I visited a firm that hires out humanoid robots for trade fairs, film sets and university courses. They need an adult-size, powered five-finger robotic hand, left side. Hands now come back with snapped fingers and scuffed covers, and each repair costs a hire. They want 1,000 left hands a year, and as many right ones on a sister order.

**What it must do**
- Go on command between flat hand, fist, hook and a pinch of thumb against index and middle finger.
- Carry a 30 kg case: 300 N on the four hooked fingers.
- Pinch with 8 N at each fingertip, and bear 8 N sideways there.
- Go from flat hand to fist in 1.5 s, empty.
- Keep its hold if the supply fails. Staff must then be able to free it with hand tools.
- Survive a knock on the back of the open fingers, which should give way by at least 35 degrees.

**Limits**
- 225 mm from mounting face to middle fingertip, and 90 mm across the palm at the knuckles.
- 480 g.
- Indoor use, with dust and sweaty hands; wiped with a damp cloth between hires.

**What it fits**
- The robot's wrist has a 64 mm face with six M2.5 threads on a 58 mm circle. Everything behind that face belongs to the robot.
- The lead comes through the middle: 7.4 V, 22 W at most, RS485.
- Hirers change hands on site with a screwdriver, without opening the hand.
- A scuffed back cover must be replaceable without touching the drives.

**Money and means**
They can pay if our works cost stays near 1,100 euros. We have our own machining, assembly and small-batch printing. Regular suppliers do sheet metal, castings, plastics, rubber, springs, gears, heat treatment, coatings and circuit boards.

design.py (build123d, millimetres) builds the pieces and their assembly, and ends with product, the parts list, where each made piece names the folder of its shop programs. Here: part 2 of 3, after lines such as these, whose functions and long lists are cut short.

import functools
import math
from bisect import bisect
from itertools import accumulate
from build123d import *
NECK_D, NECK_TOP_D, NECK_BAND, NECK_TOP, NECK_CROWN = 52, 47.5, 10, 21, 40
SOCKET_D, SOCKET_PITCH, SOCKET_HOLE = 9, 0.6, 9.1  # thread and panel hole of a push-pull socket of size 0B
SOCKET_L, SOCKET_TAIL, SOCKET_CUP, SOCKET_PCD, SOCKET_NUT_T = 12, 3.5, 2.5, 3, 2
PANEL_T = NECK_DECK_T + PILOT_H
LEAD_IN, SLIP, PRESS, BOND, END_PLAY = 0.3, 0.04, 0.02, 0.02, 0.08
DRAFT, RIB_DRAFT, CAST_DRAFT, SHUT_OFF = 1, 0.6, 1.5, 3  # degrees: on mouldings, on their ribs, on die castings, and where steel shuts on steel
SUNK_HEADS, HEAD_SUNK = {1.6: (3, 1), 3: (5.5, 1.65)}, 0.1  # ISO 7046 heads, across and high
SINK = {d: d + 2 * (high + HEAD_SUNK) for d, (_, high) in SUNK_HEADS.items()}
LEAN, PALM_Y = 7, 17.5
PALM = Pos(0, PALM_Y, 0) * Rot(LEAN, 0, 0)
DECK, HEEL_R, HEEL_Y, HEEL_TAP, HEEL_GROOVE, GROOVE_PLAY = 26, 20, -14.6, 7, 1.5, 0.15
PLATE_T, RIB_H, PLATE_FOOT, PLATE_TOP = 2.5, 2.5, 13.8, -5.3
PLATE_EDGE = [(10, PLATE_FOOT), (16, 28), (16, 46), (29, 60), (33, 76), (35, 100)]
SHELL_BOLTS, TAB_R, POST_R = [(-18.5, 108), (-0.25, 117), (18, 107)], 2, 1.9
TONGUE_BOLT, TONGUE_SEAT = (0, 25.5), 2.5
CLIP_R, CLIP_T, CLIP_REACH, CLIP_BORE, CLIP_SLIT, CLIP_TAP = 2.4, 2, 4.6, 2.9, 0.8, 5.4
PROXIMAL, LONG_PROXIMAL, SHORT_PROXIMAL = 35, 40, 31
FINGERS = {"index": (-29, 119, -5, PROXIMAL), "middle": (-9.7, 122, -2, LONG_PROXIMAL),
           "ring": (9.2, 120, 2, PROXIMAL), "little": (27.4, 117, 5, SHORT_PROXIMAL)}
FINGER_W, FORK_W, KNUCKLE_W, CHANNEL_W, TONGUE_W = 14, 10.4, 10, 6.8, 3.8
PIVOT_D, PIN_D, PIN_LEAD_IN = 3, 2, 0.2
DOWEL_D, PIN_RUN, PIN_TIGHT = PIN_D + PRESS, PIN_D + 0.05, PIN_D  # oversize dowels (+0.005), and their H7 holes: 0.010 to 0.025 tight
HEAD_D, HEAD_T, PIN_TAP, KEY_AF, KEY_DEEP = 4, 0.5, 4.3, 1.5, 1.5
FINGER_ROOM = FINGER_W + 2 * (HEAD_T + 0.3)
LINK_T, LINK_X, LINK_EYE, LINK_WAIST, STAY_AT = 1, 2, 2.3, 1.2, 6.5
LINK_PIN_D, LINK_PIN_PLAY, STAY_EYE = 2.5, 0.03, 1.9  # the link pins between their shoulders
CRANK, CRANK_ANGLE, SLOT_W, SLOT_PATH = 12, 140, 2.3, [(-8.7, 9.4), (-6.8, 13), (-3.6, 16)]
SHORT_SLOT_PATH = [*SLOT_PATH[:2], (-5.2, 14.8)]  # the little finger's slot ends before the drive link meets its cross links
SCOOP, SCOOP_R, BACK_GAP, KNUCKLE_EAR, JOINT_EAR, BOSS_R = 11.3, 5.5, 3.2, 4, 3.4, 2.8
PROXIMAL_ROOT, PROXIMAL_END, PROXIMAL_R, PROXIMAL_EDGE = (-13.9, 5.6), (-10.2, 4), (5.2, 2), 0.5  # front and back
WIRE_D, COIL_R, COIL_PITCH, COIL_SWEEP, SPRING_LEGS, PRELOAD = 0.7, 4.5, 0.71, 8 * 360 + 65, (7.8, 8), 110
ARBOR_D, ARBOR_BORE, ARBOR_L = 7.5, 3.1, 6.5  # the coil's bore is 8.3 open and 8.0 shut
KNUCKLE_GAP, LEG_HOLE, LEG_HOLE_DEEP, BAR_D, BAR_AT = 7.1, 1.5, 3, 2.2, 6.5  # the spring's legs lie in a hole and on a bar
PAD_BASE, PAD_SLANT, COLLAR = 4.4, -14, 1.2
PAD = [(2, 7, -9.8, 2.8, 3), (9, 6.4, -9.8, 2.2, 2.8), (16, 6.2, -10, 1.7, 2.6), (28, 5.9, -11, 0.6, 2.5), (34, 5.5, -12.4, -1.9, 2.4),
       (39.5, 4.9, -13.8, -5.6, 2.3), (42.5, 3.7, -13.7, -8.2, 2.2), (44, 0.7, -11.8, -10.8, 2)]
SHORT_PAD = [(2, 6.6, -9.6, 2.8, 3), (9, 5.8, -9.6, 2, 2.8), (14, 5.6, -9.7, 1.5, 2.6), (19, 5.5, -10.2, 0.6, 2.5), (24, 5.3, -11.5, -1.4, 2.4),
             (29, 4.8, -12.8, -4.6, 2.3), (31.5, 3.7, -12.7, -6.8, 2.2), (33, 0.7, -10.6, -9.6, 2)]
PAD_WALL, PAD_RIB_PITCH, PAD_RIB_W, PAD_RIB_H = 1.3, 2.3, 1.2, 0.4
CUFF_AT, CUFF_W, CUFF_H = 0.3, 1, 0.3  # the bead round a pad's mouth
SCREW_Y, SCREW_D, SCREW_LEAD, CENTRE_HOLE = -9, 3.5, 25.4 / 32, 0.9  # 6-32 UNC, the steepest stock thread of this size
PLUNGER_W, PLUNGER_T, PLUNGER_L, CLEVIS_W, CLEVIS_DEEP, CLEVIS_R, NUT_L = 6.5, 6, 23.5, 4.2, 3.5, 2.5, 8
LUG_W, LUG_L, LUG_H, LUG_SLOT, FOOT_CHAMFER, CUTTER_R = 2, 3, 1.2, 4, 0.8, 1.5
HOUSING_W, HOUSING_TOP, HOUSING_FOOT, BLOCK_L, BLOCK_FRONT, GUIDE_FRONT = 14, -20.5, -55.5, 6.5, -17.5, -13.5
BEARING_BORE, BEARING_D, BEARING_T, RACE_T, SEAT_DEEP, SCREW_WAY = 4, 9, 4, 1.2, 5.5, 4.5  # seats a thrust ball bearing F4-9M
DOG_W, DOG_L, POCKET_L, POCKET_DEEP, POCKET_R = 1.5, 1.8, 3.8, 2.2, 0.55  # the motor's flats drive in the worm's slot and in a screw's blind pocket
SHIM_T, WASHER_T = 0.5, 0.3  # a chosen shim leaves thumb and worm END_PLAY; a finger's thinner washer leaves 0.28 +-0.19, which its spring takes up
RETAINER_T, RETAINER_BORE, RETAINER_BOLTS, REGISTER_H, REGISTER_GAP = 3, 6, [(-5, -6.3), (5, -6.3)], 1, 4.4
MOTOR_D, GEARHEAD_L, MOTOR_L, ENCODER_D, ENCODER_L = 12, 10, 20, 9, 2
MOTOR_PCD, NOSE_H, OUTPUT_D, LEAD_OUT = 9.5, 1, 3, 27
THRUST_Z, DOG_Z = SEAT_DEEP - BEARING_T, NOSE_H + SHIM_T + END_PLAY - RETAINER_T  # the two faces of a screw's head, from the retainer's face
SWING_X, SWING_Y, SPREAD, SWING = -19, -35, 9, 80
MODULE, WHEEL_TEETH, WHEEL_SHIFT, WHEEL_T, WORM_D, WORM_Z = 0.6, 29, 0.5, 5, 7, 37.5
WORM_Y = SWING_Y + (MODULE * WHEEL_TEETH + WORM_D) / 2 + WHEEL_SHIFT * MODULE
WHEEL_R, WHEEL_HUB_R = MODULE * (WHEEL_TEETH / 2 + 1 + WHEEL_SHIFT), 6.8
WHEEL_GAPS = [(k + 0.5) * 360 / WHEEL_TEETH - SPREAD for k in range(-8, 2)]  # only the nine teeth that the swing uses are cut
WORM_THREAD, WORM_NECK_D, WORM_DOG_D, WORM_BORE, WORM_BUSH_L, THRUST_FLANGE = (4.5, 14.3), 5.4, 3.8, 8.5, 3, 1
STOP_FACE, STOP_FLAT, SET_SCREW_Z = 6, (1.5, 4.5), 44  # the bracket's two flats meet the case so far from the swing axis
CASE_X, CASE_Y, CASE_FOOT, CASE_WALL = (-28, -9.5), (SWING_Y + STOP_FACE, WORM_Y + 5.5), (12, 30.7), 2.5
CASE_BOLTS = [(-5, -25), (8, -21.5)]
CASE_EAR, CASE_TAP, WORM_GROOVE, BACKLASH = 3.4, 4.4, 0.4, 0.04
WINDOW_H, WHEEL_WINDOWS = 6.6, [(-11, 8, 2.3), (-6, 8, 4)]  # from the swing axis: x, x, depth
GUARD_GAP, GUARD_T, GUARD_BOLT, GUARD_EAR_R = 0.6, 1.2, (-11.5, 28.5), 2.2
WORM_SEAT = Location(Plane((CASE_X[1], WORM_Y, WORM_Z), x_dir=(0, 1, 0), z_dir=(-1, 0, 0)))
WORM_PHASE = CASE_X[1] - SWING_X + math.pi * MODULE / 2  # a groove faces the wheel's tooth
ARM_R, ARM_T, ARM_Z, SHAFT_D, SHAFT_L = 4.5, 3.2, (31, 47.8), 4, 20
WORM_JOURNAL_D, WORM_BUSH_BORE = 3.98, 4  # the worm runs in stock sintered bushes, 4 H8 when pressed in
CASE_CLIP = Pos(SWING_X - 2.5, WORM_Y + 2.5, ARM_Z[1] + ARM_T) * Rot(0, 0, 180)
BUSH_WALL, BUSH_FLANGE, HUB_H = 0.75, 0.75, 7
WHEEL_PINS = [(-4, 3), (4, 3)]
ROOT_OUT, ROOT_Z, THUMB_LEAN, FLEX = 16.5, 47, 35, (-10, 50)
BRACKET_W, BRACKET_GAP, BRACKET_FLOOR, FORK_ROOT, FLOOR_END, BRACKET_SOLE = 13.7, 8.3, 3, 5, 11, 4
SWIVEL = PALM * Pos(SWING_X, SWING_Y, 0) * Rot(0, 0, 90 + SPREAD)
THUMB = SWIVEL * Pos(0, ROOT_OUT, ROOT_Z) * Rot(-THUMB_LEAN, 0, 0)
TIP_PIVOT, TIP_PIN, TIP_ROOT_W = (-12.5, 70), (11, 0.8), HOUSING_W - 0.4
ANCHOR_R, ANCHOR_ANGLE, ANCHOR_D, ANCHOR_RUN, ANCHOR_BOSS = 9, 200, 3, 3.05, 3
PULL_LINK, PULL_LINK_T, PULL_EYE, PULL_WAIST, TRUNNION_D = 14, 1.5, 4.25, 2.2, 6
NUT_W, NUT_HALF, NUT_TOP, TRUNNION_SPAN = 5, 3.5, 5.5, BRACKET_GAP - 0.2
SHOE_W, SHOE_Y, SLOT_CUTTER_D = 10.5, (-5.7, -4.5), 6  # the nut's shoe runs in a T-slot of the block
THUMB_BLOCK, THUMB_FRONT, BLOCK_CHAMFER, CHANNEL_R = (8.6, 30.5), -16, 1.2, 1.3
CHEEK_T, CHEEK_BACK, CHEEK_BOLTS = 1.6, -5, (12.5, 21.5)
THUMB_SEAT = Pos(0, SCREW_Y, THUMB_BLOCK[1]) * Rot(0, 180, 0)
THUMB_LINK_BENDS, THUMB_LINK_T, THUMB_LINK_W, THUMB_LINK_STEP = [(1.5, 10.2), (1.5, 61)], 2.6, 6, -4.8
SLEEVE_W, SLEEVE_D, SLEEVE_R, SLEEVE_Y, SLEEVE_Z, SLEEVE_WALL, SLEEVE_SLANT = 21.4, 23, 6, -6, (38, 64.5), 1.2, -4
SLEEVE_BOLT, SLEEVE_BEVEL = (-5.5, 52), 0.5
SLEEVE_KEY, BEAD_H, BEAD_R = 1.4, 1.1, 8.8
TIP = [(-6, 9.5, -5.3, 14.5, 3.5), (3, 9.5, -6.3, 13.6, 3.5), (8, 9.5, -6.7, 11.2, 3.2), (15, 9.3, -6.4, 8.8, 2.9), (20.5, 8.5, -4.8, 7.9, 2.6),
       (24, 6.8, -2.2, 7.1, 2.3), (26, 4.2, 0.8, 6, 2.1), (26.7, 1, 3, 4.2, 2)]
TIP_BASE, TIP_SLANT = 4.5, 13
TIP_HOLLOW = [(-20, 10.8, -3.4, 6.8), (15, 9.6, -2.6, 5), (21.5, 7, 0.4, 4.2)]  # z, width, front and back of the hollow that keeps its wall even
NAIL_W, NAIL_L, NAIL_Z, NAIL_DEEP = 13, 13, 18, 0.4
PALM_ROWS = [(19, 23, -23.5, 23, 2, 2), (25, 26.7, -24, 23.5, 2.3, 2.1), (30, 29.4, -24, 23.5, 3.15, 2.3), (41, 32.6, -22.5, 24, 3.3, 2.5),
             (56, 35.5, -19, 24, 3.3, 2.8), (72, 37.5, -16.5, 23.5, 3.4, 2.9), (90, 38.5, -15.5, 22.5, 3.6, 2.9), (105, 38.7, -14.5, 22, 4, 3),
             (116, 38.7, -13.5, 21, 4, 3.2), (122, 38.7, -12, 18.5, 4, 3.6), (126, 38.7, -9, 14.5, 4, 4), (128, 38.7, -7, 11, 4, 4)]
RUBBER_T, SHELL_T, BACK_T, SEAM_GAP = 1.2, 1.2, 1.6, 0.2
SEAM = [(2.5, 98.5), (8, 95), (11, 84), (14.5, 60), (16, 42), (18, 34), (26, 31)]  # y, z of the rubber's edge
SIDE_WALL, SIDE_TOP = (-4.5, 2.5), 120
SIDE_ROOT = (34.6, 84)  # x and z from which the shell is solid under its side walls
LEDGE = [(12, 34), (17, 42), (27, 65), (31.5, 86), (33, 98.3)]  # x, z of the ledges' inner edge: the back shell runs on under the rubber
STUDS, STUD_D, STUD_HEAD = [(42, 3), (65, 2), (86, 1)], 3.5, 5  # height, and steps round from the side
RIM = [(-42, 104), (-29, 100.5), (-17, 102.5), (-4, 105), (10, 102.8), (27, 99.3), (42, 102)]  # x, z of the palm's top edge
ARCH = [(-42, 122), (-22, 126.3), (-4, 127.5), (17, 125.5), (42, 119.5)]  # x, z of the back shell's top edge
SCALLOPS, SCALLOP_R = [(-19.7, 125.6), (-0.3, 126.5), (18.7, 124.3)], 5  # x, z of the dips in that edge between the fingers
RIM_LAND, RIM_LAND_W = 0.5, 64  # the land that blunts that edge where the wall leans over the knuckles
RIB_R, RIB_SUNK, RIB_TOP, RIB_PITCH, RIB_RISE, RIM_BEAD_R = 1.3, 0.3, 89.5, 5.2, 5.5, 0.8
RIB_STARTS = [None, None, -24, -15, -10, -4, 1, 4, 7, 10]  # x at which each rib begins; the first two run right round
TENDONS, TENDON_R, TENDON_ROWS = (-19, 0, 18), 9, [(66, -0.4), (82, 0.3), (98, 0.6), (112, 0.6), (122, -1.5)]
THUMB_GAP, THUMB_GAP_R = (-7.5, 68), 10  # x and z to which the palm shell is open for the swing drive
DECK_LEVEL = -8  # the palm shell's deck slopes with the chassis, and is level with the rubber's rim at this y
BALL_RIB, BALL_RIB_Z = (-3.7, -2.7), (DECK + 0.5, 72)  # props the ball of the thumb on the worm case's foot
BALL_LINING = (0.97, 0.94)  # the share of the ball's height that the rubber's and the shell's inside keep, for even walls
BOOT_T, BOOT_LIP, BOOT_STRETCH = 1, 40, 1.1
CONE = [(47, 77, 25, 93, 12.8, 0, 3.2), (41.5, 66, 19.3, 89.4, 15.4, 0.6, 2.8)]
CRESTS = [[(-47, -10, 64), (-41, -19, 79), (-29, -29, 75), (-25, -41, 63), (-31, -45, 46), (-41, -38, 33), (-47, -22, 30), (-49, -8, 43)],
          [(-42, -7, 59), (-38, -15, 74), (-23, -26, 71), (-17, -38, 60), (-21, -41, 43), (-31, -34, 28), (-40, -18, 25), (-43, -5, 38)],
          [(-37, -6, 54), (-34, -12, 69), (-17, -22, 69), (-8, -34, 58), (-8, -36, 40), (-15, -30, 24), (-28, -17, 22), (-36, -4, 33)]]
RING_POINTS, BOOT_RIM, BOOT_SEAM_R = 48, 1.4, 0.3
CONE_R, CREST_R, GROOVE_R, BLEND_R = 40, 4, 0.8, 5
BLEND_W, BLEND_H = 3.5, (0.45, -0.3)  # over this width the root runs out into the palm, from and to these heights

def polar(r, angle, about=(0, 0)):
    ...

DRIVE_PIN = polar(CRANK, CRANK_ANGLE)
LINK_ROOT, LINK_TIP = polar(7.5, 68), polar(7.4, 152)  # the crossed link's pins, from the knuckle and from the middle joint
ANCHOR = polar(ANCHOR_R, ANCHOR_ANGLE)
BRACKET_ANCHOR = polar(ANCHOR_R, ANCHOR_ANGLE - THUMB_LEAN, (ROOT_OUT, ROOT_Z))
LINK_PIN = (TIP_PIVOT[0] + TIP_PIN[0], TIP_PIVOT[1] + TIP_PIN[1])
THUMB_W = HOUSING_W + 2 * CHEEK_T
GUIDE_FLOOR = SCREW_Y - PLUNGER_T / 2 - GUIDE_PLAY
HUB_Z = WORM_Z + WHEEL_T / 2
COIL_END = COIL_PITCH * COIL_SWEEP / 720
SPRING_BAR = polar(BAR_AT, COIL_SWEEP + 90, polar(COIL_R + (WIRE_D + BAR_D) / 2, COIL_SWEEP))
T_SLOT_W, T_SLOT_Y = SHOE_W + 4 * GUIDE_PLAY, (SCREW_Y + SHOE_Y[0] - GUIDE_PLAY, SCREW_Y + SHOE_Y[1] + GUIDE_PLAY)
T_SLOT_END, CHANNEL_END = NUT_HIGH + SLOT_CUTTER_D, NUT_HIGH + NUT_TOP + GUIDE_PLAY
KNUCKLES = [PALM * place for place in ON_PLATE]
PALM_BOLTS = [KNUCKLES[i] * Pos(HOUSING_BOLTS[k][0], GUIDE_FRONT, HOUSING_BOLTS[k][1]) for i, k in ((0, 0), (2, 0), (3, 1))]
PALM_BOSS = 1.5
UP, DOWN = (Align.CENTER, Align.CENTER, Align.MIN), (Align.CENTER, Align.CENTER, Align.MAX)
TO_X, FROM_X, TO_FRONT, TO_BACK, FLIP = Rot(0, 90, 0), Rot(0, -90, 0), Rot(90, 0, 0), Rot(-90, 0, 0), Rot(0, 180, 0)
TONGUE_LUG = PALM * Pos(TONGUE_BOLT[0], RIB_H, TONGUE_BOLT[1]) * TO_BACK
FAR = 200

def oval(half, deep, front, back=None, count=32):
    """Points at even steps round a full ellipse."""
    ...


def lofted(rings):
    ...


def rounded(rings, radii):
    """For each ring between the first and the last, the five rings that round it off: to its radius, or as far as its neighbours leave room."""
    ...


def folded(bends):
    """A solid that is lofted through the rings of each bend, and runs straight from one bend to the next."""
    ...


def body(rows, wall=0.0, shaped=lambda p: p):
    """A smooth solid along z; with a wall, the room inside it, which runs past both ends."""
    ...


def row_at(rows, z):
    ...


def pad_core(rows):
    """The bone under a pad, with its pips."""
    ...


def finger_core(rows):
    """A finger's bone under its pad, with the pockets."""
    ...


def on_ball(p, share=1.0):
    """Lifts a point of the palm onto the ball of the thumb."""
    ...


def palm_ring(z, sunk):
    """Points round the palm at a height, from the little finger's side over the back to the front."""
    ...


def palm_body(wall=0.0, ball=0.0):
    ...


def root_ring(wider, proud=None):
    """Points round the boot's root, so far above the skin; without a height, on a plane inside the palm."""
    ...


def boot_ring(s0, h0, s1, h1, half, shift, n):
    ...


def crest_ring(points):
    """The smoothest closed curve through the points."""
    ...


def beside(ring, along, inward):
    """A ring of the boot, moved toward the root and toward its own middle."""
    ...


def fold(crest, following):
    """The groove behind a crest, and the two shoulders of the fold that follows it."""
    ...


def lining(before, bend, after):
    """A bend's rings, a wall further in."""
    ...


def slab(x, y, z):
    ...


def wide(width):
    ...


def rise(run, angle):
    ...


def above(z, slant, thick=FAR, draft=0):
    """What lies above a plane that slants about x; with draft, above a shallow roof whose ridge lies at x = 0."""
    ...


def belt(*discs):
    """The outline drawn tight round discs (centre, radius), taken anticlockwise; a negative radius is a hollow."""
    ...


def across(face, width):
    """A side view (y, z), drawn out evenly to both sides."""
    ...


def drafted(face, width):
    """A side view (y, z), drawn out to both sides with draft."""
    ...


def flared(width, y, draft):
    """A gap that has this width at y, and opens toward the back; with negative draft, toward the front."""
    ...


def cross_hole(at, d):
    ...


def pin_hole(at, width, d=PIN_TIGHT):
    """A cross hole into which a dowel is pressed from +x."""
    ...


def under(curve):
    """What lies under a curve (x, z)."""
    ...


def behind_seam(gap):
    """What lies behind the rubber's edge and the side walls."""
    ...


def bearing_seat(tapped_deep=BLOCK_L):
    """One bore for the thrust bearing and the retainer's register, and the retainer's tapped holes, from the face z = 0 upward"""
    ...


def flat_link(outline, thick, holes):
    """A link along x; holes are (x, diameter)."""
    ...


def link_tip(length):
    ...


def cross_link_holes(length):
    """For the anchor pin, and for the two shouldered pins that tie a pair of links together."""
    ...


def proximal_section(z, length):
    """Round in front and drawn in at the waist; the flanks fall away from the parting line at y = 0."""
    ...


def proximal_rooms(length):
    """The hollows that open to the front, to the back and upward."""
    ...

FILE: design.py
def proximal_casting(length):
    lip = length - SCOOP
    with BuildPart() as casting:
        loft([proximal_section(-5 + k * (length + 10) / 16, length) for k in range(17)])
        side = belt(((0, 0), KNUCKLE_EAR), ((-2, 10), 8), ((-3.2, length - 8), 8), ((0, length), JOINT_EAR), ((-9.6, lip + SCOOP_R), -SCOOP_R), ((-16, lip - 1.5), 0),
                    ((-16, 8.5), 0), ((-9.5, 6.8), 3), ((-6.2, 1.5), -2))
        add(across(side, FAR), mode=Mode.INTERSECT)
        rim = [edge for edge in casting.edges() if all(side.outer_wire().distance_to((p.Y, p.Z)) < 0.01 for p in edge.positions((0.3, 0.6)))]
        fillet([edge for edge in rim if edge.geom_type != GeomType.LINE], PROXIMAL_EDGE)
        for room in proximal_rooms(length):
            add(room, mode=Mode.SUBTRACT)
        with Locations(Pos(0, *SPRING_BAR) * TO_X):  # the spring's long leg bears on this bar
            Cylinder(BAR_D / 2, CHANNEL_W + 1)
    return casting.part


def make_proximal_link(length=PROXIMAL, slot=SLOT_PATH):
    with BuildPart() as link:
        add(proximal_casting(length))
        with BuildSketch(Plane.YZ):  # struck from behind, the finger folds and the drive pin runs freely up this slot; the spring brings it back to the lower end
            SlotArc(Edge.make_three_point_arc(*slot), SLOT_W)
            add(belt((DRIVE_PIN, PIN_RUN / 2), (slot[0], SLOT_W / 2 - PRESS)))  # it widens from the reamed seat on, without a throat
        extrude(amount=FAR, both=True, mode=Mode.SUBTRACT)
        add([cross_hole((0, z), PIVOT_D) for z in (0, length)], mode=Mode.SUBTRACT)
        with Locations(Pos(FINGER_W / 2, *LINK_ROOT) * TO_X):  # the anchor pin is pressed in through this wall
            Hole(SLOT_W / 2, FINGER_W / 2)
    return link.part


def make_long_proximal_link():
    return make_proximal_link(LONG_PROXIMAL)


def make_short_proximal_link():
    return make_proximal_link(SHORT_PROXIMAL, SHORT_SLOT_PATH)


def over_collar():
    return above(PAD_BASE + COLLAR, PAD_SLANT, draft=DRAFT)


def bone_moulding(rows, stock=0.0):
    """stock: what the reamer takes out of the two holes."""
    with BuildPart() as bone:
        add(drafted(belt(((0, 0), BOSS_R), ((0.6, 8), 0), ((-2.4, 8), 0)), KNUCKLE_W))
        add(across(belt(((0, 0), BOSS_R - 0.3), ((0, 9), 0), ((-9, 9), 0), (LINK_TIP, BOSS_R)), TONGUE_W))
        add(above(PAD_BASE + COLLAR / 2, PAD_SLANT), mode=Mode.SUBTRACT)
        add(body(rows) & (above(PAD_BASE, PAD_SLANT, 2 * COLLAR, -DRAFT) - over_collar()))
        add(finger_core(rows) & above(PAD_BASE + COLLAR / 4, PAD_SLANT))
        add([cross_hole((0, 0), PIVOT_D - stock), cross_hole(LINK_TIP, LINK_PIN_D - stock)], mode=Mode.SUBTRACT)
    return bone.part


def make_distal_bone():
    return bone_moulding(PAD)


def make_short_distal_bone():
    return bone_moulding(SHORT_PAD)


def ribbed(rows, first, last):
    """A pad's outside, with the grip ribs across its front."""
    def ring(z, half, y0, y1, n):
        return [Vector(x, (y0 + y1) / 2 + y - 2 * PAD_RIB_H, z) for x, y in oval(half - PAD_RIB_H, (y1 - y0) / 2 - PAD_RIB_H, n, count=16)]

    levels = [first + k * PAD_RIB_PITCH for k in range(int((last - first) / PAD_RIB_PITCH) + 1)]
    return body(rows) + [lofted([ring(*row_at(rows, z + dz)) for dz in wide(PAD_RIB_W)]) for z in levels]


def cuff(rows, base, slant):
    return body(rows, -CUFF_H) & above(base + CUFF_AT, slant, CUFF_W)


def finger_skin(rows):
    return ribbed(rows, 10.7, rows[-1][0] - 3) + cuff(rows, PAD_BASE + COLLAR, PAD_SLANT)


def make_finger_pad(rows=PAD):
    with BuildPart() as pad:
        add(finger_skin(rows))
        add(over_collar(), mode=Mode.INTERSECT)
        add(finger_core(rows), mode=Mode.SUBTRACT)
    return pad.part


def make_short_finger_pad():
    return make_finger_pad(SHORT_PAD)


def spring_legs():
    """Each leg of the return spring from its tip toward the coil, which lies about z."""
    return [Rot(0, 0, turn) * Pos(COIL_R, side * leg, side * COIL_END) * Rot(side * 90, 0, 0) for side, turn, leg in zip((-1, 1), (0, COIL_SWEEP), SPRING_LEGS)]


def make_return_spring():
    with BuildPart() as spring:
        with BuildSketch(Plane.XZ):
            with Locations((COIL_R, 0)):
                Rectangle(WIRE_D + 0.02, WIRE_D + 0.02 + 2 * COIL_END)
        revolve(axis=Axis.Z)
        for place, length in zip(spring_legs(), SPRING_LEGS):
            with Locations(place):
                Cylinder(WIRE_D / 2, length, align=UP)
    return spring.part


def make_spring_arbor():
    """Turns freely on the knuckle's pivot and carries the coil"""
    with BuildPart() as arbor:
        Cylinder(ARBOR_D / 2, ARBOR_L)
        Hole(ARBOR_BORE / 2)
        chamfer(arbor.edges().filter_by(GeomType.CIRCLE).group_by(Axis.Z)[-1], LEAD_IN)
    return arbor.part


def link_pin_profile():
    r, end = DOWEL_D / 2, LINK_X + LINK_T
    return [(0, end), (r - 0.1, end), (r, end - 0.1), (r, LINK_X), ((LINK_PIN_D - LINK_PIN_PLAY) / 2, LINK_X)]


def make_link_pin():
    """The cross links are pressed home on its two shoulders."""
    half = link_pin_profile()
    with BuildPart() as pin:
        with BuildSketch(Plane.XZ):
            Polygon(*[(r, -z) for r, z in half], *half[::-1], align=None)
        revolve(axis=Axis.Z)
    return pin.part


def pin_profile(length):
    r = (PIVOT_D - SLIP) / 2
    return [(0, length), (r - LEAD_IN, length), (r, length - LEAD_IN), (r, 0), (HEAD_D / 2, 0), (HEAD_D / 2, -HEAD_T), (0, -HEAD_T)]


def make_pivot_pin(length=FINGER_W):
    with BuildPart() as pin:
        with BuildSketch(Plane.XZ):
            Polygon(*pin_profile(length)[::-1], align=None)
        revolve(axis=Axis.Z)
        with Locations((0, 0, length)):
            Hole(1.6 / 2, PIN_TAP)
        with BuildSketch(Plane.XY.offset(-HEAD_T)):  # a hexagon key to ISO 2936 holds the pin against its screw
            RegularPolygon(KEY_AF / 2 + BOND, 6, major_radius=False)
        extrude(amount=KEY_DEEP, mode=Mode.SUBTRACT)
    return pin.part


def make_thumb_pin():
    return make_pivot_pin(THUMB_W)


# ---- Thumb swing
def make_worm_case():
    """Holds the worm, and the swing shaft between two arms; its front stops the swing; in the palm's frame"""
    (x0, x1), (front, back), sole, top = CASE_X, CASE_Y, DECK - HEEL_GROOVE, ARM_Z[1] + ARM_T
    ear = WORM_Z - RETAINER_BOLTS[0][1]
    with BuildPart() as case:
        with BuildSketch(Plane.XZ.offset(-back)):
            Polygon((SWING_X + ARM_R, sole), (CASE_FOOT[0], sole), CASE_FOOT, (x1, CASE_FOOT[1]), (x1, ear + 2.2), (SWING_X + ARM_R, top),
                    (SWING_X - ARM_R, top), (x0, WORM_Z + 4), (x0, WORM_Z - 4), align=None)
        extrude(amount=back - front)
        add(slab((x1 - CASE_EAR, x1), (WORM_Y - HOUSING_W / 2, WORM_Y + HOUSING_W / 2), (ear - 2.2, ear + 2.2)))
        for z in ARM_Z:
            with BuildSketch(Plane.XY.offset(z)):
                add(belt(((SWING_X, SWING_Y), ARM_R), ((SWING_X + ARM_R, front), 0), ((SWING_X - ARM_R, front), 0)))
            extrude(amount=ARM_T)
        with Locations((SWING_X, SWING_Y, WORM_Z)):
            Hole(SHAFT_D / 2 + BUSH_WALL)
        with Locations(WORM_SEAT * FLIP):
            CounterSinkHole(BEARING_D / 2, BEARING_D / 2 + LEAD_IN, THRUST_Z, 90)
        with Locations(WORM_SEAT):
            Hole(WORM_BORE / 2, x1 - x0 - CASE_WALL)
            Hole(RETAINER_BORE / 2)
            with Locations(*RETAINER_BOLTS):
                Hole(2 / 2, CASE_TAP)
        for left, right, deep in WHEEL_WINDOWS:  # the wheel reaches the worm through this stepped window
            with BuildSketch(Plane.XZ.offset(-front)):
                with Locations((SWING_X + left, ARM_Z[0] + ARM_T)):
                    RectangleRounded(right - left, WINDOW_H, CUTTER_R, align=Align.MIN)
            extrude(amount=-deep, mode=Mode.SUBTRACT)
        with Locations(*[(x, y, CASE_FOOT[1]) for x, y in CASE_BOLTS]):
            CounterSinkHole(3.2 / 2, SINK[3] / 2, counter_sink_angle=90)
        with Locations(CASE_CLIP):
            Hole(2 / 2, CLIP_TAP)
        with Locations(Pos(GUARD_BOLT[0], front, GUARD_BOLT[1]) * TO_FRONT):
            Hole(2 / 2, CASE_TAP)
    return case.part


def make_wheel_guard():
    """A tray round the wheel's sweep: it keeps the rubber off the teeth and the grease on them; in the palm's frame"""
    def plan(gap):
        corners = [((SWING_X + side * WHEEL_R, SWING_Y + y), gap) for side in (1, -1) for y in (-1, 2 * STOP_FACE)[::side]]
        return belt(((SWING_X, SWING_Y), WHEEL_HUB_R + gap), *corners)

    front, wall, notch = CASE_Y[0], WHEEL_R + GUARD_GAP, ARM_R + 0.5
    floor, sill = WORM_Z - WHEEL_T / 2 - GUARD_GAP, ARM_Z[0] + ARM_T + 0.1
    top = sill + WINDOW_H - 0.2
    with BuildPart() as guard:
        extrude(Pos(0, 0, floor - 1) * plan(GUARD_GAP + GUARD_T), top - floor + 1)
        chamfer(guard.edges().group_by(Axis.Z)[0], 1)
        extrude(Pos(0, 0, floor) * plan(GUARD_GAP), FAR, mode=Mode.SUBTRACT)
        add(slab((SWING_X - wall, SWING_X + wall), wide(FAR), (HUB_Z - GUARD_GAP, FAR)), mode=Mode.SUBTRACT)  # the bracket swings over its front
        extrude(belt(((SWING_X, SWING_Y), notch), ((SWING_X, 0), notch)), FAR, mode=Mode.SUBTRACT)
        for x, y in ((-FAR, front + 2), (SWING_X - wall, front), (CASE_X[1] - LEAD_IN, WORM_Y - HOUSING_W / 2 - LEAD_IN)):  # it ends at the case and the retainer
            add(slab((x, FAR), (y, FAR), (0, FAR)), mode=Mode.SUBTRACT)
        add(slab((SWING_X - wall, CASE_X[0] + 0.8), (front, front + 2), (sill, top)))  # this tongue keys it into the case's window
        with BuildSketch(Plane.XZ.offset(-front)), Locations(GUARD_BOLT):
            Circle(GUARD_EAR_R)
            Rectangle(2 * (CASE_X[1] - LEAD_IN - GUARD_BOLT[0]), floor - GUARD_BOLT[1], align=(Align.CENTER, Align.MIN))
            Circle(2.2 / 2, mode=Mode.SUBTRACT)
        extrude(amount=GUARD_T)
    return guard.part


def worm_profile():
    """The shoulders run on the flanges of two bronze bushes, which take the thrust both ways; the slotted end is turned down clear of its bush."""
    r, neck, j, (start, stop) = WORM_D / 2 + MODULE, WORM_NECK_D / 2, WORM_JOURNAL_D / 2, WORM_THREAD
    near, far = REGISTER_H + THRUST_FLANGE + SHIM_T, CASE_X[1] - CASE_X[0] - CASE_WALL - THRUST_FLANGE - END_PLAY
    end, dog, slot = far + WORM_BUSH_L + LEAD_IN, WORM_DOG_D / 2, DOG_Z + DOG_L
    return [(0, end), (j - LEAD_IN, end), (j, end - LEAD_IN), (j, far), (neck, far), (neck, stop), (r, stop), (r, start),
            (neck, start), (neck, near), (j, near), (j, slot + j - dog), (dog, slot), (dog, DOG_Z + LEAD_IN), (dog - LEAD_IN, DOG_Z), (0, DOG_Z)]


def make_worm():
    lead, root, tip = math.pi * MODULE, WORM_D / 2 - 1.25 * MODULE, WORM_D / 2 + 1.2 * MODULE
    mouth = WORM_GROOVE / 2 + (tip - root) * math.tan(math.radians(20))
    with BuildPart() as groove:
        with BuildSketch(Plane.XZ):
            Polygon((root, -WORM_GROOVE / 2), (tip, -mouth), (tip, mouth), (root, WORM_GROOVE / 2), align=None)
        sweep(path=Edge.make_helix(lead, lead, root), is_frenet=True)
    with BuildPart() as worm:
        with BuildSketch(Plane.YZ):
            Polygon(*worm_profile()[::-1], align=None)
        revolve(axis=Axis.Z)
        for k in range(-4, 4):
            with Locations((0, 0, WORM_PHASE + k * lead)):
                add(groove.part, mode=Mode.SUBTRACT)
        add(slab(wide(FAR), wide(DOG_W), (DOG_Z, DOG_Z + DOG_L)), mode=Mode.SUBTRACT)
    return worm.part


def wheel_flank(z, side, count=7):
    """One flank of the tooth gap on +x, from root to tip, as the worm's thread rolls it out at this height."""
    pitch, centres, slope = MODULE * WHEEL_TEETH / 2, WORM_Y - SWING_Y, math.tan(math.radians(20))
    root, tip = WORM_D / 2 - 1.25 * MODULE, WORM_D / 2 + 1.25 * MODULE
    deepest, points = math.sqrt(tip ** 2 - z ** 2), []
    for k in range(count):
        depth = deepest + (root - deepest) * k / (count - 1)
        r, x = math.hypot(depth, z), centres - depth
        thread = MODULE / 2 * math.atan2(z, depth) + side * ((math.pi * MODULE - WORM_GROOVE + BACKLASH) / 2 - (r - root) * slope)
        y = (pitch - x) / (MODULE / 2 * z / r ** 2 + side * slope * depth / r)  # where the thread's normal meets the pitch point
        points.append(Vector(x, y, z).rotate(Axis.Z, math.degrees((thread - y) / pitch)))
    return points


def wheel_blank():
    with BuildPart() as blank:
        with BuildSketch():
            Circle(WHEEL_R)
            Polygon((0, 0), *[polar(2 * WHEEL_R, a) for a in WHEEL_GAPS], align=None, mode=Mode.INTERSECT)
            add(belt(((0, 0), WHEEL_HUB_R), *[(polar(WHEEL_R - 2.5 * MODULE, a), 0) for a in (WHEEL_GAPS[0], WHEEL_GAPS[-1])]))
        extrude(amount=WHEEL_T / 2, both=True)
        Hole((SHAFT_D + SLIP) / 2)
        with Locations(*WHEEL_PINS):
            Hole(PIN_TIGHT / 2)
    return blank.part


def make_worm_wheel():
    """A sector whose throated teeth wrap the worm and meet it along a line"""
    sections = []
    for k in range(-4, 5):
        right, left = (wheel_flank(k * (WHEEL_T + 0.2) / 8, side) for side in (-1, 1))
        sections.append(Wire([Edge.make_spline(right, parameters=list(range(len(right)))), Edge.make_line(right[-1], left[-1]),
                              Edge.make_spline(left[::-1], parameters=list(range(len(left)))), Edge.make_line(left[0], right[0])]))
    with BuildPart() as wheel:
        add(wheel_blank())
        with Locations(*[Rot(0, 0, a) for a in WHEEL_GAPS]):
            add(Solid.make_loft(sections), mode=Mode.SUBTRACT)
    return wheel.part


def on_stop(swing, along):
    """A point of the bracket that lies on the case's front at this swing."""
    return polar(along, 90 - SPREAD - swing, polar(STOP_FACE, -SPREAD - swing))


def make_swing_bracket():
    """Turns with the worm wheel and carries the thumb's root; in the swivel's frame"""
    half, (near, far) = BRACKET_W / 2, STOP_FLAT
    with BuildPart() as bracket:
        add(across(belt(((-half, HUB_Z), 0), ((BRACKET_SOLE, HUB_Z), 0), ((ROOT_OUT, ROOT_Z), JOINT_EAR), (BRACKET_ANCHOR, ANCHOR_BOSS),
                        ((FORK_ROOT, HUB_Z + HUB_H), 0), ((-half, HUB_Z + HUB_H), 0)), BRACKET_W))
        with BuildSketch():
            add(belt((on_stop(SWING, -far), 0), (on_stop(SWING, -near), 0), ((0, 0), ARM_R), (on_stop(0, near), 0), (on_stop(0, FAR), 0), ((-half, FAR), 0), ((-half, -3), 0)))
        extrude(amount=FAR, mode=Mode.INTERSECT)
        add([slab(wide(BRACKET_GAP), (y, FAR), (HUB_Z + z, FAR)) for y, z in ((FORK_ROOT, BRACKET_FLOOR), (0, HUB_H))], mode=Mode.SUBTRACT)
        with BuildSketch(), Locations((0, FLOOR_END)):  # the fork's floor ends while it is still 1 thick
            RectangleRounded(BRACKET_GAP, FAR, CUTTER_R, align=(Align.CENTER, Align.MIN))
        extrude(amount=FAR, mode=Mode.SUBTRACT)
        add([cross_hole((ROOT_OUT, ROOT_Z), PIVOT_D), pin_hole(BRACKET_ANCHOR, BRACKET_W, ANCHOR_D)], mode=Mode.SUBTRACT)
        with Locations((0, 0, HUB_Z)):
            Hole((SHAFT_D + BOND) / 2)
            with Locations(*WHEEL_PINS):
                Hole(PIN_TIGHT / 2, HUB_H)
        with Locations(Pos(-half, 0, SET_SCREW_Z) * FROM_X):  # the shaft slides in by hand, and a set screw holds it
            Hole(2.5 / 2, half)
    return bracket.part


# ---- Thumb
def make_thumb_block():
    """Guides the thumb's nut both ways and seats its screw"""
    low, high = THUMB_BLOCK
    with BuildPart() as block:
        add(slab(wide(HOUSING_W), (THUMB_FRONT, CHEEK_BACK), (low, high)))
        chamfer(block.edges().group_by(Axis.Z)[0].sort_by(Axis.Y)[0], BLOCK_CHAMFER)  # clears the worm case when the thumb is shut
        add(slab(wide(HOUSING_W), (BLOCK_FRONT, -PLATE_T), (high - BLOCK_L, high)))
        for width, end, r, back in ((BRACKET_GAP, CHANNEL_END, CHANNEL_R, 0), (T_SLOT_W, T_SLOT_END, SLOT_CUTTER_D / 2, T_SLOT_Y[1])):
            with BuildSketch(Plane.XZ.offset(-back)), Locations((0, end)):
                RectangleRounded(width, FAR, r, align=(Align.CENTER, Align.MAX))
            extrude(amount=back - T_SLOT_Y[0], mode=Mode.SUBTRACT)
        with Locations(THUMB_SEAT):
            add(bearing_seat(CASE_TAP), mode=Mode.SUBTRACT)
        add([cross_hole((SCREW_Y, z), 2) for z in CHEEK_BOLTS], mode=Mode.SUBTRACT)
    return block.part


def make_thumb_nut():
    """A crosshead: its shoe takes the links' side pull off the screw"""
    with BuildPart() as nut:
        add(slab(wide(NUT_W), (SHOE_Y[1], NUT_HALF), (-NUT_HALF, NUT_TOP)))
        add(slab(wide(SHOE_W), SHOE_Y, wide(2 * NUT_HALF)))
        Cylinder((TRUNNION_D - SLIP) / 2, TRUNNION_SPAN, rotation=(0, 90, 0))
        Hole(SCREW_D / 2)
    return nut.part


def pull_link_holes():
    return [(0, ANCHOR_RUN), (PULL_LINK, TRUNNION_D)]


def make_pull_link():
    waist = [((0.4 * PULL_LINK, side * (PULL_WAIST + 8)), -8) for side in (-1, 1)]
    return flat_link(belt(((0, 0), BOSS_R), waist[0], ((PULL_LINK, 0), PULL_EYE), waist[1]), PULL_LINK_T, pull_link_holes())

def make_thumb_cheek():
    with BuildPart() as cheek:
        with BuildSketch():
            add(belt(((0, 0), JOINT_EAR), ((CHEEK_BACK + 8, 20), -8), ((CHEEK_BACK + 8, 42), -8), (SLEEVE_BOLT, 3), (TIP_PIVOT, 3),
                     ((GUIDE_FRONT - 8, 61), -8), ((GUIDE_FRONT + 3, 13), 3)))
        extrude(amount=CHEEK_T)
        with Locations((0, 0), TIP_PIVOT):
            Hole(PIVOT_D / 2)
        with Locations(*[(SCREW_Y, z) for z in CHEEK_BOLTS]):
            Hole(2.1 / 2)
        with Locations(SLEEVE_BOLT):
            Hole(1.6 / 2)
    return cheek.part


def make_thumb_link():
    """From the bracket to the back of the tip: it bends the tip as the root closes, and meets the root pin when the thumb is wide open."""
    (y, low), (_, high) = THUMB_LINK_BENDS
    r, t = 6, THUMB_LINK_T / 2
    with BuildPart() as link:
        with BuildSketch() as side:
            add(belt((ANCHOR, t), ((y - r, low), r + t), ((y - r, high), r + t), (LINK_PIN, t), ((y - r, high), t - r), ((y - r, low), t - r)))
            for at in (ANCHOR, LINK_PIN):
                with Locations(at):
                    Circle(BOSS_R)
                fillet([v for v in side.vertices() if abs(math.dist((v.X, v.Y), at) - BOSS_R) < 0.01 and abs(v.Y - at[1]) > 0.01], 2.5)
        extrude(amount=THUMB_LINK_W / 2, both=True)
        add([slab((-FAR, THUMB_LINK_STEP), wide(FAR), z) for z in ((-FAR, -NUT_W / 2), (NUT_W / 2, FAR))], mode=Mode.SUBTRACT)  # its eye lies between the pull links
        for at, d in ((ANCHOR, ANCHOR_RUN), (LINK_PIN, PIVOT_D)):
            with Locations(at):
                Hole(d / 2)
    return link.part


def sleeve_half(wider, r):
    """The rear half of the sleeve's section, drawn out along the thumb; front and back have draft."""
    x, y = SLEEVE_W / 2 + wider - r, SLEEVE_D / 2 + wider
    corners = [((x, SLEEVE_Y + side * (y - r - rise(x, DRAFT))), r) for side in (-1, 1)]
    return Solid.extrude(belt(((0, SLEEVE_Y - y), 0), *corners, ((0, SLEEVE_Y + y), 0)), (0, 0, FAR / 2))


def over_sleeve():
    return above(SLEEVE_Z[1] + rise(SLEEVE_Y, -SLEEVE_SLANT), SLEEVE_SLANT, draft=SHUT_OFF)


def make_rear_thumb_shell():
    low, high = SLEEVE_Z
    with BuildPart() as room:
        add(sleeve_half(-SLEEVE_WALL, SLEEVE_R - SLEEVE_WALL))
        add(slab((THUMB_W / 2, FAR), (SCREW_Y - 3, SCREW_Y), (high - 6, high - 6 + SLEEVE_WALL)), mode=Mode.SUBTRACT)  # a pad that lies on the cheek
        saddle = slab((THUMB_W / 2 - SLEEVE_KEY, FAR), (-FAR, CHEEK_BACK + SLEEVE_KEY), (low + 3, low + 3 + SLEEVE_WALL))
        # it straddles the cheek, so that the shell can't turn on its screw
        add(saddle - slab((0, THUMB_W / 2), (GUIDE_FRONT - LEAD_IN, CHEEK_BACK + LEAD_IN), (0, FAR)), mode=Mode.SUBTRACT)
        with Locations(Pos(THUMB_W / 2, *SLEEVE_BOLT) * TO_X):
            Cylinder(BOSS_R, SLEEVE_W, align=UP, mode=Mode.SUBTRACT)
    with BuildPart() as shell:
        add(sleeve_half(0, SLEEVE_R))
        add(over_sleeve(), mode=Mode.SUBTRACT)
        chamfer(shell.faces().sort_by(Axis.Z)[-1].edges().filter_by_position(Axis.X, 1, FAR), SLEEVE_BEVEL)
        add(sleeve_half(BEAD_H, BEAD_R) - above(BOOT_LIP, 0, draft=DRAFT))  # the boot's lip sits behind this bead
        add(above(low, 0, draft=-SHUT_OFF), mode=Mode.INTERSECT)
        add(room.part, mode=Mode.SUBTRACT)
        with Locations(Pos(SLEEVE_W / 2, *SLEEVE_BOLT) * TO_X):
            CounterSinkHole(1.8 / 2, SINK[1.6] / 2, counter_sink_angle=90)
    return shell.part


def make_front_thumb_shell():
    with BuildPart() as shell:
        add(make_rear_thumb_shell())
        mirror(about=Plane.YZ, mode=Mode.REPLACE)
    return shell.part


def tip_hollow():
    """Open toward the sleeve, together with the fork for the link."""
    with BuildPart() as hollow:
        for z, width, front, back in TIP_HOLLOW:
            with BuildSketch(Plane.XY.offset(z)), Locations((0, (front + back) / 2)):
                RectangleRounded(width, back - front, 1.2)
        loft(ruled=True)
        fork = belt((TIP_PIN, BOSS_R + 0.6), ((3, 3), 0), ((2, TIP_HOLLOW[0][0]), 0), ((21, TIP_HOLLOW[0][0]), 0), ((20, 5), 0))
        add(across(fork, FAR) & TO_FRONT * flared(THUMB_LINK_W + 0.4, TIP_PIN[1] + BOSS_R, -DRAFT))
    return hollow.part


def make_thumb_tip(stock=0.0):
    """stock: what the reamer takes out of the two holes."""
    with BuildPart() as tip:
        add(body(TIP))
        add(drafted(belt(((-1.3, 0.3), 3.5), (TIP_PIN, 3), ((14, 12), 0), ((-10, 12), 0)), 30), mode=Mode.INTERSECT)
        add(above(TIP_BASE, TIP_SLANT, draft=DRAFT), mode=Mode.SUBTRACT)
        add(pad_core(TIP) & above(TIP_BASE - 0.5, TIP_SLANT))
        for recess, width in ((belt(((0, 0), 3.5), ((-13, -6), 0), ((10, -9), 0)), TIP_ROOT_W), (belt((TIP_PIN, 3.6), ((16, -4), 3.6)), FINGER_W)):
            add(across(recess, FAR) - slab(wide(width), wide(FAR), wide(FAR)), mode=Mode.SUBTRACT)
        add(tip_hollow(), mode=Mode.SUBTRACT)
        add([cross_hole(at, PIVOT_D - stock) for at in ((0, 0), TIP_PIN)], mode=Mode.SUBTRACT)
    return tip.part


def thumb_skin():
    with BuildPart() as nail:
        with BuildSketch(Plane.XZ.offset(-4)):
            with Locations((0, NAIL_Z)):
                RectangleRounded(NAIL_W, NAIL_L, 5.5)
        extrude(amount=-20)
        add(Pos(0, -NAIL_DEEP, 0) * body(TIP), mode=Mode.SUBTRACT)
    return ribbed(TIP, 7, 22) - nail.part + cuff(TIP, TIP_BASE, TIP_SLANT)


def make_thumb_pad():
    with BuildPart() as pad:
        add(thumb_skin())
        add(above(TIP_BASE, TIP_SLANT, draft=DRAFT), mode=Mode.INTERSECT)
        add(pad_core(TIP), mode=Mode.SUBTRACT)
    return pad.part


# ---- Skin
def tube(points, r, square_to):
    path = Edge.make_spline(points)
    return Solid.make_loft([Wire.make_circle(r, Plane(path @ t, x_dir=(path % t).cross(square_to), z_dir=path % t)) for t in (k / 24 for k in range(25))])


def palm_rib(k):
    """A half-round rib that climbs toward the thumb and sinks into the rubber at both ends."""
    z0, rise, start = RIB_TOP - k * RIB_PITCH, RIB_RISE * (1 - k / len(RIB_STARTS)), RIB_STARTS[k]
    level = palm_ring(z0, RIB_SUNK)
    spots = [i for i in range(48, 99, 2) if start is None or level[i % 96].X > start - 4]
    height = lambda x: z0 + rise * math.cos(math.pi / 2 * min(max(x + 20, 0) / 70, 1)) ** 2
    return tube([on_ball(palm_ring(height(level[i % 96].X), RIB_R + 0.3 if i in (spots[0], spots[-1]) else RIB_SUNK)[i % 96]) for i in spots], RIB_R, Vector(0, 0, -1))


def rim_bead():
    """The rolled top edge of the rubber."""
    edge, level = Edge.make_spline([Vector(p) for p in RIM]).positions([k / 400 for k in range(401)]), palm_ring(RIM[0][1], 0)
    height = lambda x: min(edge, key=lambda p: abs(p.X - x)).Y - 0.7 * RIM_BEAD_R
    return tube([palm_ring(height(level[i].X), RIB_SUNK)[i] for i in range(49, 96, 2)], RIM_BEAD_R, Vector(0, 0, -1))


def stud_places():
    """On the skin at both sides, z outward."""
    places = []
    for z, step in STUDS:
        ring, higher = palm_ring(z, 0), palm_ring(z + 1, 0)
        places += [Location(Plane(ring[i], z_dir=(ring[i + 1] - ring[i - 1]).cross(higher[i] - ring[i]))) for i in (step, len(ring) // 2 - 1 - step)]
    return places


def stud_neck(place):
    return Solid.make_cylinder(STUD_D / 2, 6, Plane(spot(place, z=-RUBBER_T - SHELL_T / 2), z_dir=(1, 0, 0)).offset(-3))


def stud(place):
    """Buttons the rubber's edge into the back shell's ledge"""
    neck = -RUBBER_T - SHELL_T - 0.1
    with BuildPart() as head:
        with BuildSketch(Plane.XZ):
            Polygon((0, neck - 1), (STUD_D / 2 - LEAD_IN, neck - 1), (STUD_HEAD / 2, neck - 0.4), (STUD_HEAD / 2, neck), (0, neck), align=None)
        revolve(axis=Axis.Z)
    return place * head.part + (stud_neck(place) & place * above(neck - 0.2, 0))


def boot_bends():
    """The rings of the boot's outside and inside, from the rolled rim to the root."""
    (mouth, belly), crests = (boot_ring(*row) for row in CONE), [crest_ring(points) for points in CRESTS]
    rim = [beside(mouth, *at) for at in ((1, 4), (1, BOOT_RIM - 0.2), (0, BOOT_RIM - 0.2), (0, -0.2))]
    rings = [*rim, belly, crests[0], *fold(*crests[:2]), *fold(*crests[1:]), root_ring(0, BLEND_H[0]), root_ring(BLEND_W, BLEND_H[1])]
    bends = rounded(rings, [0.3, 0.6, 0.6, CONE_R, CREST_R, *[GROOVE_R, CREST_R, CREST_R] * 2, BLEND_R])
    inner = [lining(before[-1], bend, after[0]) for before, bend, after in zip(bends[2:], bends[3:], bends[4:])]
    return ([rings[:1], *bends, rings[-1:], [root_ring(BLEND_W)]],
            [[beside(mouth, 0, BOOT_T)], *inner, [root_ring(-BOOT_T / 2, BLEND_H[1])], [root_ring(BOOT_T, -RUBBER_T - LEAD_IN)], [root_ring(BOOT_T)]])


@functools.cache
def boot_bodies():
    """The boot's outside and its room. Inside the rolled rim a lip grips the thumb."""
    outer, inner = boot_bends()
    low = RING_POINTS * 3 // 4
    with BuildPart() as room:
        add(folded(inner))
        add(THUMB * above(BOOT_LIP, 0), mode=Mode.SUBTRACT)
        with BuildSketch(Plane(THUMB).offset(BOOT_LIP - 1)):
            with Locations((0, SLEEVE_Y)):
                RectangleRounded(SLEEVE_W - BOOT_STRETCH, SLEEVE_D - BOOT_STRETCH, SLEEVE_R - BOOT_STRETCH / 2)
        extrude(amount=30)
    belly, edge = outer[4][-1][low], outer[5][0][low]
    seam = [beside(outer[4][0], 0, 0.5)[low], outer[4][2][low], belly, (belly + edge * 3) / 4, beside(outer[5][0], 0, 0.5)[low]]
    return folded(outer) + tube(seam, BOOT_SEAM_R, Plane(SWIVEL).x_dir), room.part


@functools.cache
def cover_bodies(full=0.0):
    """The palm cover's outside, its room, and what is left open round it."""
    outside = palm_body(ball=1) + [rim_bead(), *map(palm_rib, range(len(RIB_STARTS)))] + boot_bodies()[0]
    room = [palm_body(RUBBER_T + full, BALL_LINING[0]) - [stud(place) for place in stud_places()], boot_bodies()[1]]
    rest = [slab(wide(FAR), (-FAR / 8, FAR), (SEAM[0][1] - 5, FAR)) - under(RIM), slab(wide(FAR), (SIDE_WALL[0], FAR), (SEAM[0][1] - 0.1, FAR)),
            behind_seam(full), slab(wide(FAR), wide(FAR), (0, NECK_TOP - full))]
    return outside, room, rest


def make_palm_cover():
    """One rubber skin: the ribbed palm and the thumb's boot, whose folds flow into it."""
    outside, room, rest = cover_bodies()
    with BuildPart() as cover:
        add(outside)
        for cut in room + rest:
            add(cut, mode=Mode.SUBTRACT)
    return cover.part


def post(r, length, draft=RIB_DRAFT):
    """A round boss or core pin, from its tip to its root."""
    return Solid.make_cone(r, r + rise(length, draft), length)


def under_deck(deep):
    level = Pos(0, DECK_LEVEL, RIM[2][1])
    return Pos(0, 0, -deep) * level * Rot(LEAN + SHUT_OFF, 0, 0) * level.inverse() * under(RIM)


def palm_shell_cuts():
    """What is open toward the front: the thumb's gap and the screws' wells. What is open toward the back: the ways for chassis, plungers and housings."""
    with BuildPart() as gap:
        with BuildSketch(Plane.XZ.offset(-SIDE_WALL[1])), Locations(THUMB_GAP):
            RectangleRounded(THUMB_GAP[1], THUMB_GAP[1], THUMB_GAP_R, align=Align.MAX)
        extrude(amount=40, taper=-SHUT_OFF)
    wells = [place * TO_FRONT * Pos(0, 0, PALM_BOSS) * post(4.2 / 2, 20, DRAFT) for place in PALM_BOLTS]
    ways = [place * (slab(wide(FAR), (front, 5), z) & flared(width, front, DRAFT)) for place in KNUCKLES
            for width, front, z in ((PLUNGER_W + 1, GUIDE_FLOOR - 1, (-25, -10)), (HOUSING_W + 0.4, GUIDE_FRONT, (HOUSING_FOOT, HOUSING_TOP + 0.2)))]
    plate = PALM * (slab(wide(FAR), (-PLATE_T - 0.3, 5), (SEAM[0][1] - 5, SIDE_TOP + 5)) & flared(2 * PLATE_EDGE[-1][0] + 1, -PLATE_T, DRAFT))
    return [gap.part, *wells], [plate, *ways]


def make_palm_shell():
    """Backs the rubber, also under the ball of the thumb; its side walls and the deck round the plungers show above it."""
    front, back = palm_shell_cuts()
    with BuildPart() as walls:
        add(palm_body() & slab(wide(FAR), (SIDE_WALL[0] + SEAM_GAP, SIDE_WALL[1]), (SEAM[0][1] + SEAM_GAP, FAR)))
        add([flared(2 * SIDE_ROOT[0], SIDE_WALL[1], -DRAFT), Pos(0, SIDE_WALL[1], 0) * above(SIDE_TOP, LEAN + DRAFT)], mode=Mode.SUBTRACT)
        add([place * flared(FINGER_ROOM, 0, -DRAFT) for place in KNUCKLES[::3]], mode=Mode.SUBTRACT)
    with BuildPart() as room:
        add(palm_body(RUBBER_T + SHELL_T, BALL_LINING[1]) & under_deck(SHELL_T + SEAM_GAP))
        fillet(room.faces().sort_by(Axis.Z)[-1].edges(), SHELL_T / 2)
        with BuildSketch(Plane(PALM * Plane.XZ.offset(-CASE_Y[0]).location)), Locations((BALL_RIB[0], BALL_RIB_Z[0])):
            Rectangle(BALL_RIB[1] - BALL_RIB[0], BALL_RIB_Z[1] - BALL_RIB_Z[0], align=Align.MIN)
        extrude(amount=20, taper=-RIB_DRAFT, mode=Mode.SUBTRACT)
        add([place * TO_FRONT * post(4.2 / 2 + SHELL_T, 20, DRAFT) for place in PALM_BOLTS], mode=Mode.SUBTRACT)
        add(above(SIDE_ROOT[1], LEAN + SHUT_OFF) - flared(2 * SIDE_ROOT[0], SIDE_WALL[0], DRAFT), mode=Mode.SUBTRACT)
    with BuildPart() as shell:
        add(palm_body(RUBBER_T, BALL_LINING[0]) & under_deck(SEAM_GAP))
        add(slab(wide(FAR), (-FAR, SIDE_WALL[1]), (NECK_TOP + SEAM_GAP, FAR)), mode=Mode.INTERSECT)
        add(room.part, mode=Mode.SUBTRACT)
        add(walls.part)
        for cut in front + back:
            add(cut, mode=Mode.SUBTRACT)
        with Locations(*[place * TO_BACK for place in PALM_BOLTS]):
            Hole(2.4 / 2, 2 * PALM_BOSS)
    return shell.part


def tendon(x):
    """A shallow valley that runs down the back from between two knuckles."""
    points = []
    for z, deep in TENDON_ROWS:
        _, half, y0, y1, _, n = row_at(PALM_ROWS, z)
        at = x * (z + 100) / 220
        points.append(Vector(at, (y0 + y1) / 2 + (y1 - y0) / 2 * (1 - abs(at / half) ** n) ** (1 / n) + TENDON_R - deep, z))
    return tube(points, TENDON_R, Vector(1, 0, 0))


def back_shell_trim():
    """What lies under the back shell's scalloped top edge, and the cuts in its front for the side walls and the fingers."""
    with BuildPart() as crown:
        add(under(ARCH))
        with BuildSketch(Plane.XZ), Locations(*[(x, z + SCALLOP_R) for x, z in SCALLOPS]):
            Circle(SCALLOP_R)
        extrude(amount=FAR / 2, both=True, mode=Mode.SUBTRACT)
    hollow = palm_body(BACK_T) & Pos(0, 0, -RIM_LAND) * crown.part & slab(wide(FAR), (0, FAR), (0, FAR)) & flared(RIM_LAND_W, 0, -DRAFT)
    with BuildPart() as land:
        roof = hollow.faces().filter_by(lambda face: face.normal_at().Z > 0.7)
        extrude([Pos(0, 0, -RIM_LAND) * face for face in roof], 3 * RIM_LAND, dir=(0, 0, 1))
    back = PROXIMAL_ROOT[1] + 0.4
    fingers = [place * (slab(wide(FAR), (-10, back), (-3, 20)) & flared(FINGER_ROOM, back, -DRAFT)) for place in KNUCKLES]
    return crown.part, [Pos(0, SIDE_WALL[1], 0) * above(SIDE_TOP, 42), *fingers, land.part]


def tongue_well():
    return TONGUE_LUG * Pos(0, 0, TONGUE_SEAT) * post(4.2 / 2, 40, DRAFT)


def make_back_shell():
    posts, (crown, cuts) = [PALM * Pos(x, 0, z) * TO_BACK for x, z in SHELL_BOLTS], back_shell_trim()
    with BuildPart() as inside:  # two ledges and a tongue under the rubber, and three posts
        add(slab(wide(FAR), (SIDE_WALL[1] + SEAM_GAP, FAR / 4), (LEDGE[0][1], FAR)))
        add([Pos(0, SIDE_WALL[1], 0) * above(LEDGE[-1][1], LEAN + DRAFT), palm_body(RUBBER_T + SHELL_T)], mode=Mode.SUBTRACT)
        with BuildSketch(Plane(PALM * TO_FRONT)):
            edge = [(LEDGE[0][0], 0), *LEDGE, (LEDGE[-1][0], FAR)]
            Polygon(*edge, *[(-x, z) for x, z in edge[::-1]], align=None)
        extrude(amount=FAR / 2, both=True, mode=Mode.SUBTRACT)
        add(slab(wide(10), (0, FAR), (NECK_TOP + 1, SEAM[-1][1] + 5)) - palm_body(RUBBER_T + BACK_T))
        add([TONGUE_LUG * post(4.2 / 2 + 1, 20, DRAFT), *[place * post(POST_R, 30) for place in posts]])
        add(palm_body(RUBBER_T), mode=Mode.INTERSECT)
    with BuildPart() as shell:
        add(palm_body())
        add([tendon(x) for x in TENDONS], mode=Mode.SUBTRACT)
        add(palm_body(BACK_T), mode=Mode.SUBTRACT)
        add(behind_seam(SEAM_GAP), mode=Mode.INTERSECT)
        add(crown, mode=Mode.INTERSECT)
        add(cuts, mode=Mode.SUBTRACT)
        add(inside.part)
        add([tongue_well(), *map(stud_neck, stud_places())], mode=Mode.SUBTRACT)
        with Locations(*posts):
            Hole(1.6 / 2, 6.5)
        with Locations(TONGUE_LUG):
            Hole(2.4 / 2, 2 * TONGUE_SEAT)
    return shell.part


# ---- Bought parts
def cross_recess(top, size):
    with BuildPart() as recess:
        for plane in (Plane.XZ, Plane.YZ):
            with BuildSketch(plane):
                Polygon((-size / 2, top), (-size / 8, top - size / 2), (size / 8, top - size / 2), (size / 2, top), align=None)
            extrude(amount=size / 10, both=True)
    return recess.part


def make_headed_screw(d, length, head, high, socket=0.0):
    with BuildPart() as screw:
        Cylinder(head / 2, high, align=UP)
        fillet(screw.edges().sort_by(Axis.Z)[-1], high * (0.1 if socket else 0.45))
        Cylinder(d / 2, length, align=DOWN)
        if socket:
            with BuildSketch(Plane.XY.offset(high)):
                RegularPolygon(socket / 2, 6, major_radius=False)
            extrude(amount=-high / 2, mode=Mode.SUBTRACT)
        else:
            add(cross_recess(high, d), mode=Mode.SUBTRACT)
    return screw.part


def make_sunk_screw(d, length):
    """The origin lies in the face into which the head is sunk."""
    head, high = SUNK_HEADS[d]
    with BuildPart() as screw:
        with BuildSketch(Plane.XZ), Locations((0, -HEAD_SUNK)):
            Polygon((0, -length), (d / 2, -length), (d / 2, -high), (head / 2, (head - d) / 2 - high), (head / 2, 0), (0, 0), align=None)
        revolve(axis=Axis.Z)
        add(cross_recess(-HEAD_SUNK, d), mode=Mode.SUBTRACT)
    return screw.part


def make_set_screw(d, length, socket):
    with BuildPart() as screw:
        Cylinder(d / 2, length, align=DOWN)
        chamfer(screw.edges().sort_by(Axis.Z)[0], LEAD_IN)
        with BuildSketch():
            RegularPolygon(socket / 2, 6, major_radius=False)
        extrude(amount=-1.5, mode=Mode.SUBTRACT)
    return screw.part


def make_dowel(d, length):
    with BuildPart() as dowel:
        Cylinder(d / 2, length, align=UP)
        chamfer(dowel.edges().filter_by(GeomType.CIRCLE), d / 10)
    return dowel.part


def make_ring(bore, outside, thick):
    with BuildPart() as ring:
        Cylinder(outside / 2, thick, align=UP)
        Hole(bore / 2)
        chamfer(ring.edges().filter_by(GeomType.CIRCLE), 0.1)
    return ring.part


def make_bush(bore, outside, length, flange, thick):
    with BuildPart() as bush:
        Cylinder(flange / 2, thick, align=UP)
        Cylinder(outside / 2, length - thick, align=DOWN)
        chamfer(bush.edges().sort_by(Axis.Z)[0], LEAD_IN)
        Hole(bore / 2)
    return bush.part


def make_gearmotor():
    with BuildPart() as motor:
        Cylinder((RETAINER_BORE - BOND) / 2, NOSE_H, align=UP)
        Cylinder(MOTOR_D / 2, GEARHEAD_L, align=DOWN)
        Cylinder(MOTOR_D / 2 - 0.1, GEARHEAD_L + MOTOR_L, align=DOWN)
        chamfer(motor.edges().sort_by(Axis.Z)[0], 0.8)
        Cylinder(ENCODER_D / 2, GEARHEAD_L + MOTOR_L + ENCODER_L, align=DOWN)
        Hole((OUTPUT_D + SLIP) / 2, 5)
        with PolarLocations(MOTOR_PCD / 2, 6):
            Hole(1.6 / 2, 3)
    return motor.part


def make_motor_shaft():
    with BuildPart() as shaft:
        with Locations((0, 0, RETAINER_T + DOG_Z + DOG_L - 0.15)):
            Cylinder(OUTPUT_D / 2, 8, align=DOWN)
        with Locations((0, 0, NOSE_H + WASHER_T / 2)), GridLocations(0, DOG_W - 2 * SLIP + OUTPUT_D, 1, 2):
            Box(OUTPUT_D, OUTPUT_D, OUTPUT_D, align=UP, mode=Mode.SUBTRACT)
        chamfer(shaft.edges().filter_by(Axis.X).group_by(Axis.Z)[-1], LEAD_IN)
    return shaft.part


def make_wrist_socket():
    """Push-pull panel socket of size 0B; the plug comes from +z."""
    with BuildPart() as socket:
        Cylinder(SOCKET_D / 2, SOCKET_L, align=UP)
        Cylinder(11 / 2, 1.5, align=DOWN)
        Cylinder(7 / 2, SOCKET_TAIL, align=DOWN)
        with Locations((0, 0, SOCKET_L)):
            Hole(7 / 2, 10)
            with PolarLocations(SOCKET_PCD / 2, 4, 45):
                Hole(0.7 / 2, 14)
        with Locations((0, 0, -SOCKET_TAIL)), PolarLocations(SOCKET_PCD / 2, 4, 45):
            Cylinder(1.2 / 2, SOCKET_CUP, align=DOWN)
    return socket.part


def make_socket_nut():
    with BuildPart() as nut:
        with BuildSketch(Plane.XY.offset(PANEL_T)):
            RegularPolygon(11 / 2, 6, major_radius=False)
        extrude(amount=SOCKET_NUT_T)
        Hole(SOCKET_D / 2)
    return nut.part


# ---- Places
def lying(start, end, x):
    """Where a flat link lies between two pins (y, z)."""
    return Location(Plane((x, *start), x_dir=(0, end[0] - start[0], end[1] - start[1]), z_dir=(1, 0, 0)))


def spot(place, y=0.0, z=0.0, x=0.0):
    return [round(v, 4) for v in (place * Pos(x, y, z)).position]


def way(place, x=0.0, y=0.0, z=0.0):
    return [round(v, 6) for v in (place * Pos(x, y, z)).position - place.position]


def tapped(d, pitch, start, end, male=False):
    return {"male": male, "d": d, "pitch": pitch, "from": list(start), "to": list(end)}


def shank(d, pitch, start, length):
    return [tapped(d, pitch, (0, 0, -start), (0, 0, -length), True)]


def copies(name, *numbers):
    return [f"{name}-{n}" for n in numbers]


LENGTHS = [length for *_, length in FINGERS.values()]
MIDDLE_JOINTS = [place * Pos(0, 0, length) for place, length in zip(KNUCKLES, LENGTHS)]
CROSS_LINKS = [[place * lying(LINK_ROOT, link_tip(length), x) for x in (-LINK_X - LINK_T, LINK_X)] for place, length in zip(KNUCKLES, LENGTHS)]
LINK_PINS = [pair[0] * Pos(x, 0, LINK_T + LINK_X) for pair, length in zip(CROSS_LINKS, LENGTHS) for x, _ in cross_link_holes(length)[1:]]
THUMB_TIP = THUMB * Pos(0, *TIP_PIVOT)
SEATS = [place * Pos(0, SCREW_Y, HOUSING_FOOT) for place in KNUCKLES] + [THUMB * THUMB_SEAT, PALM * WORM_SEAT]
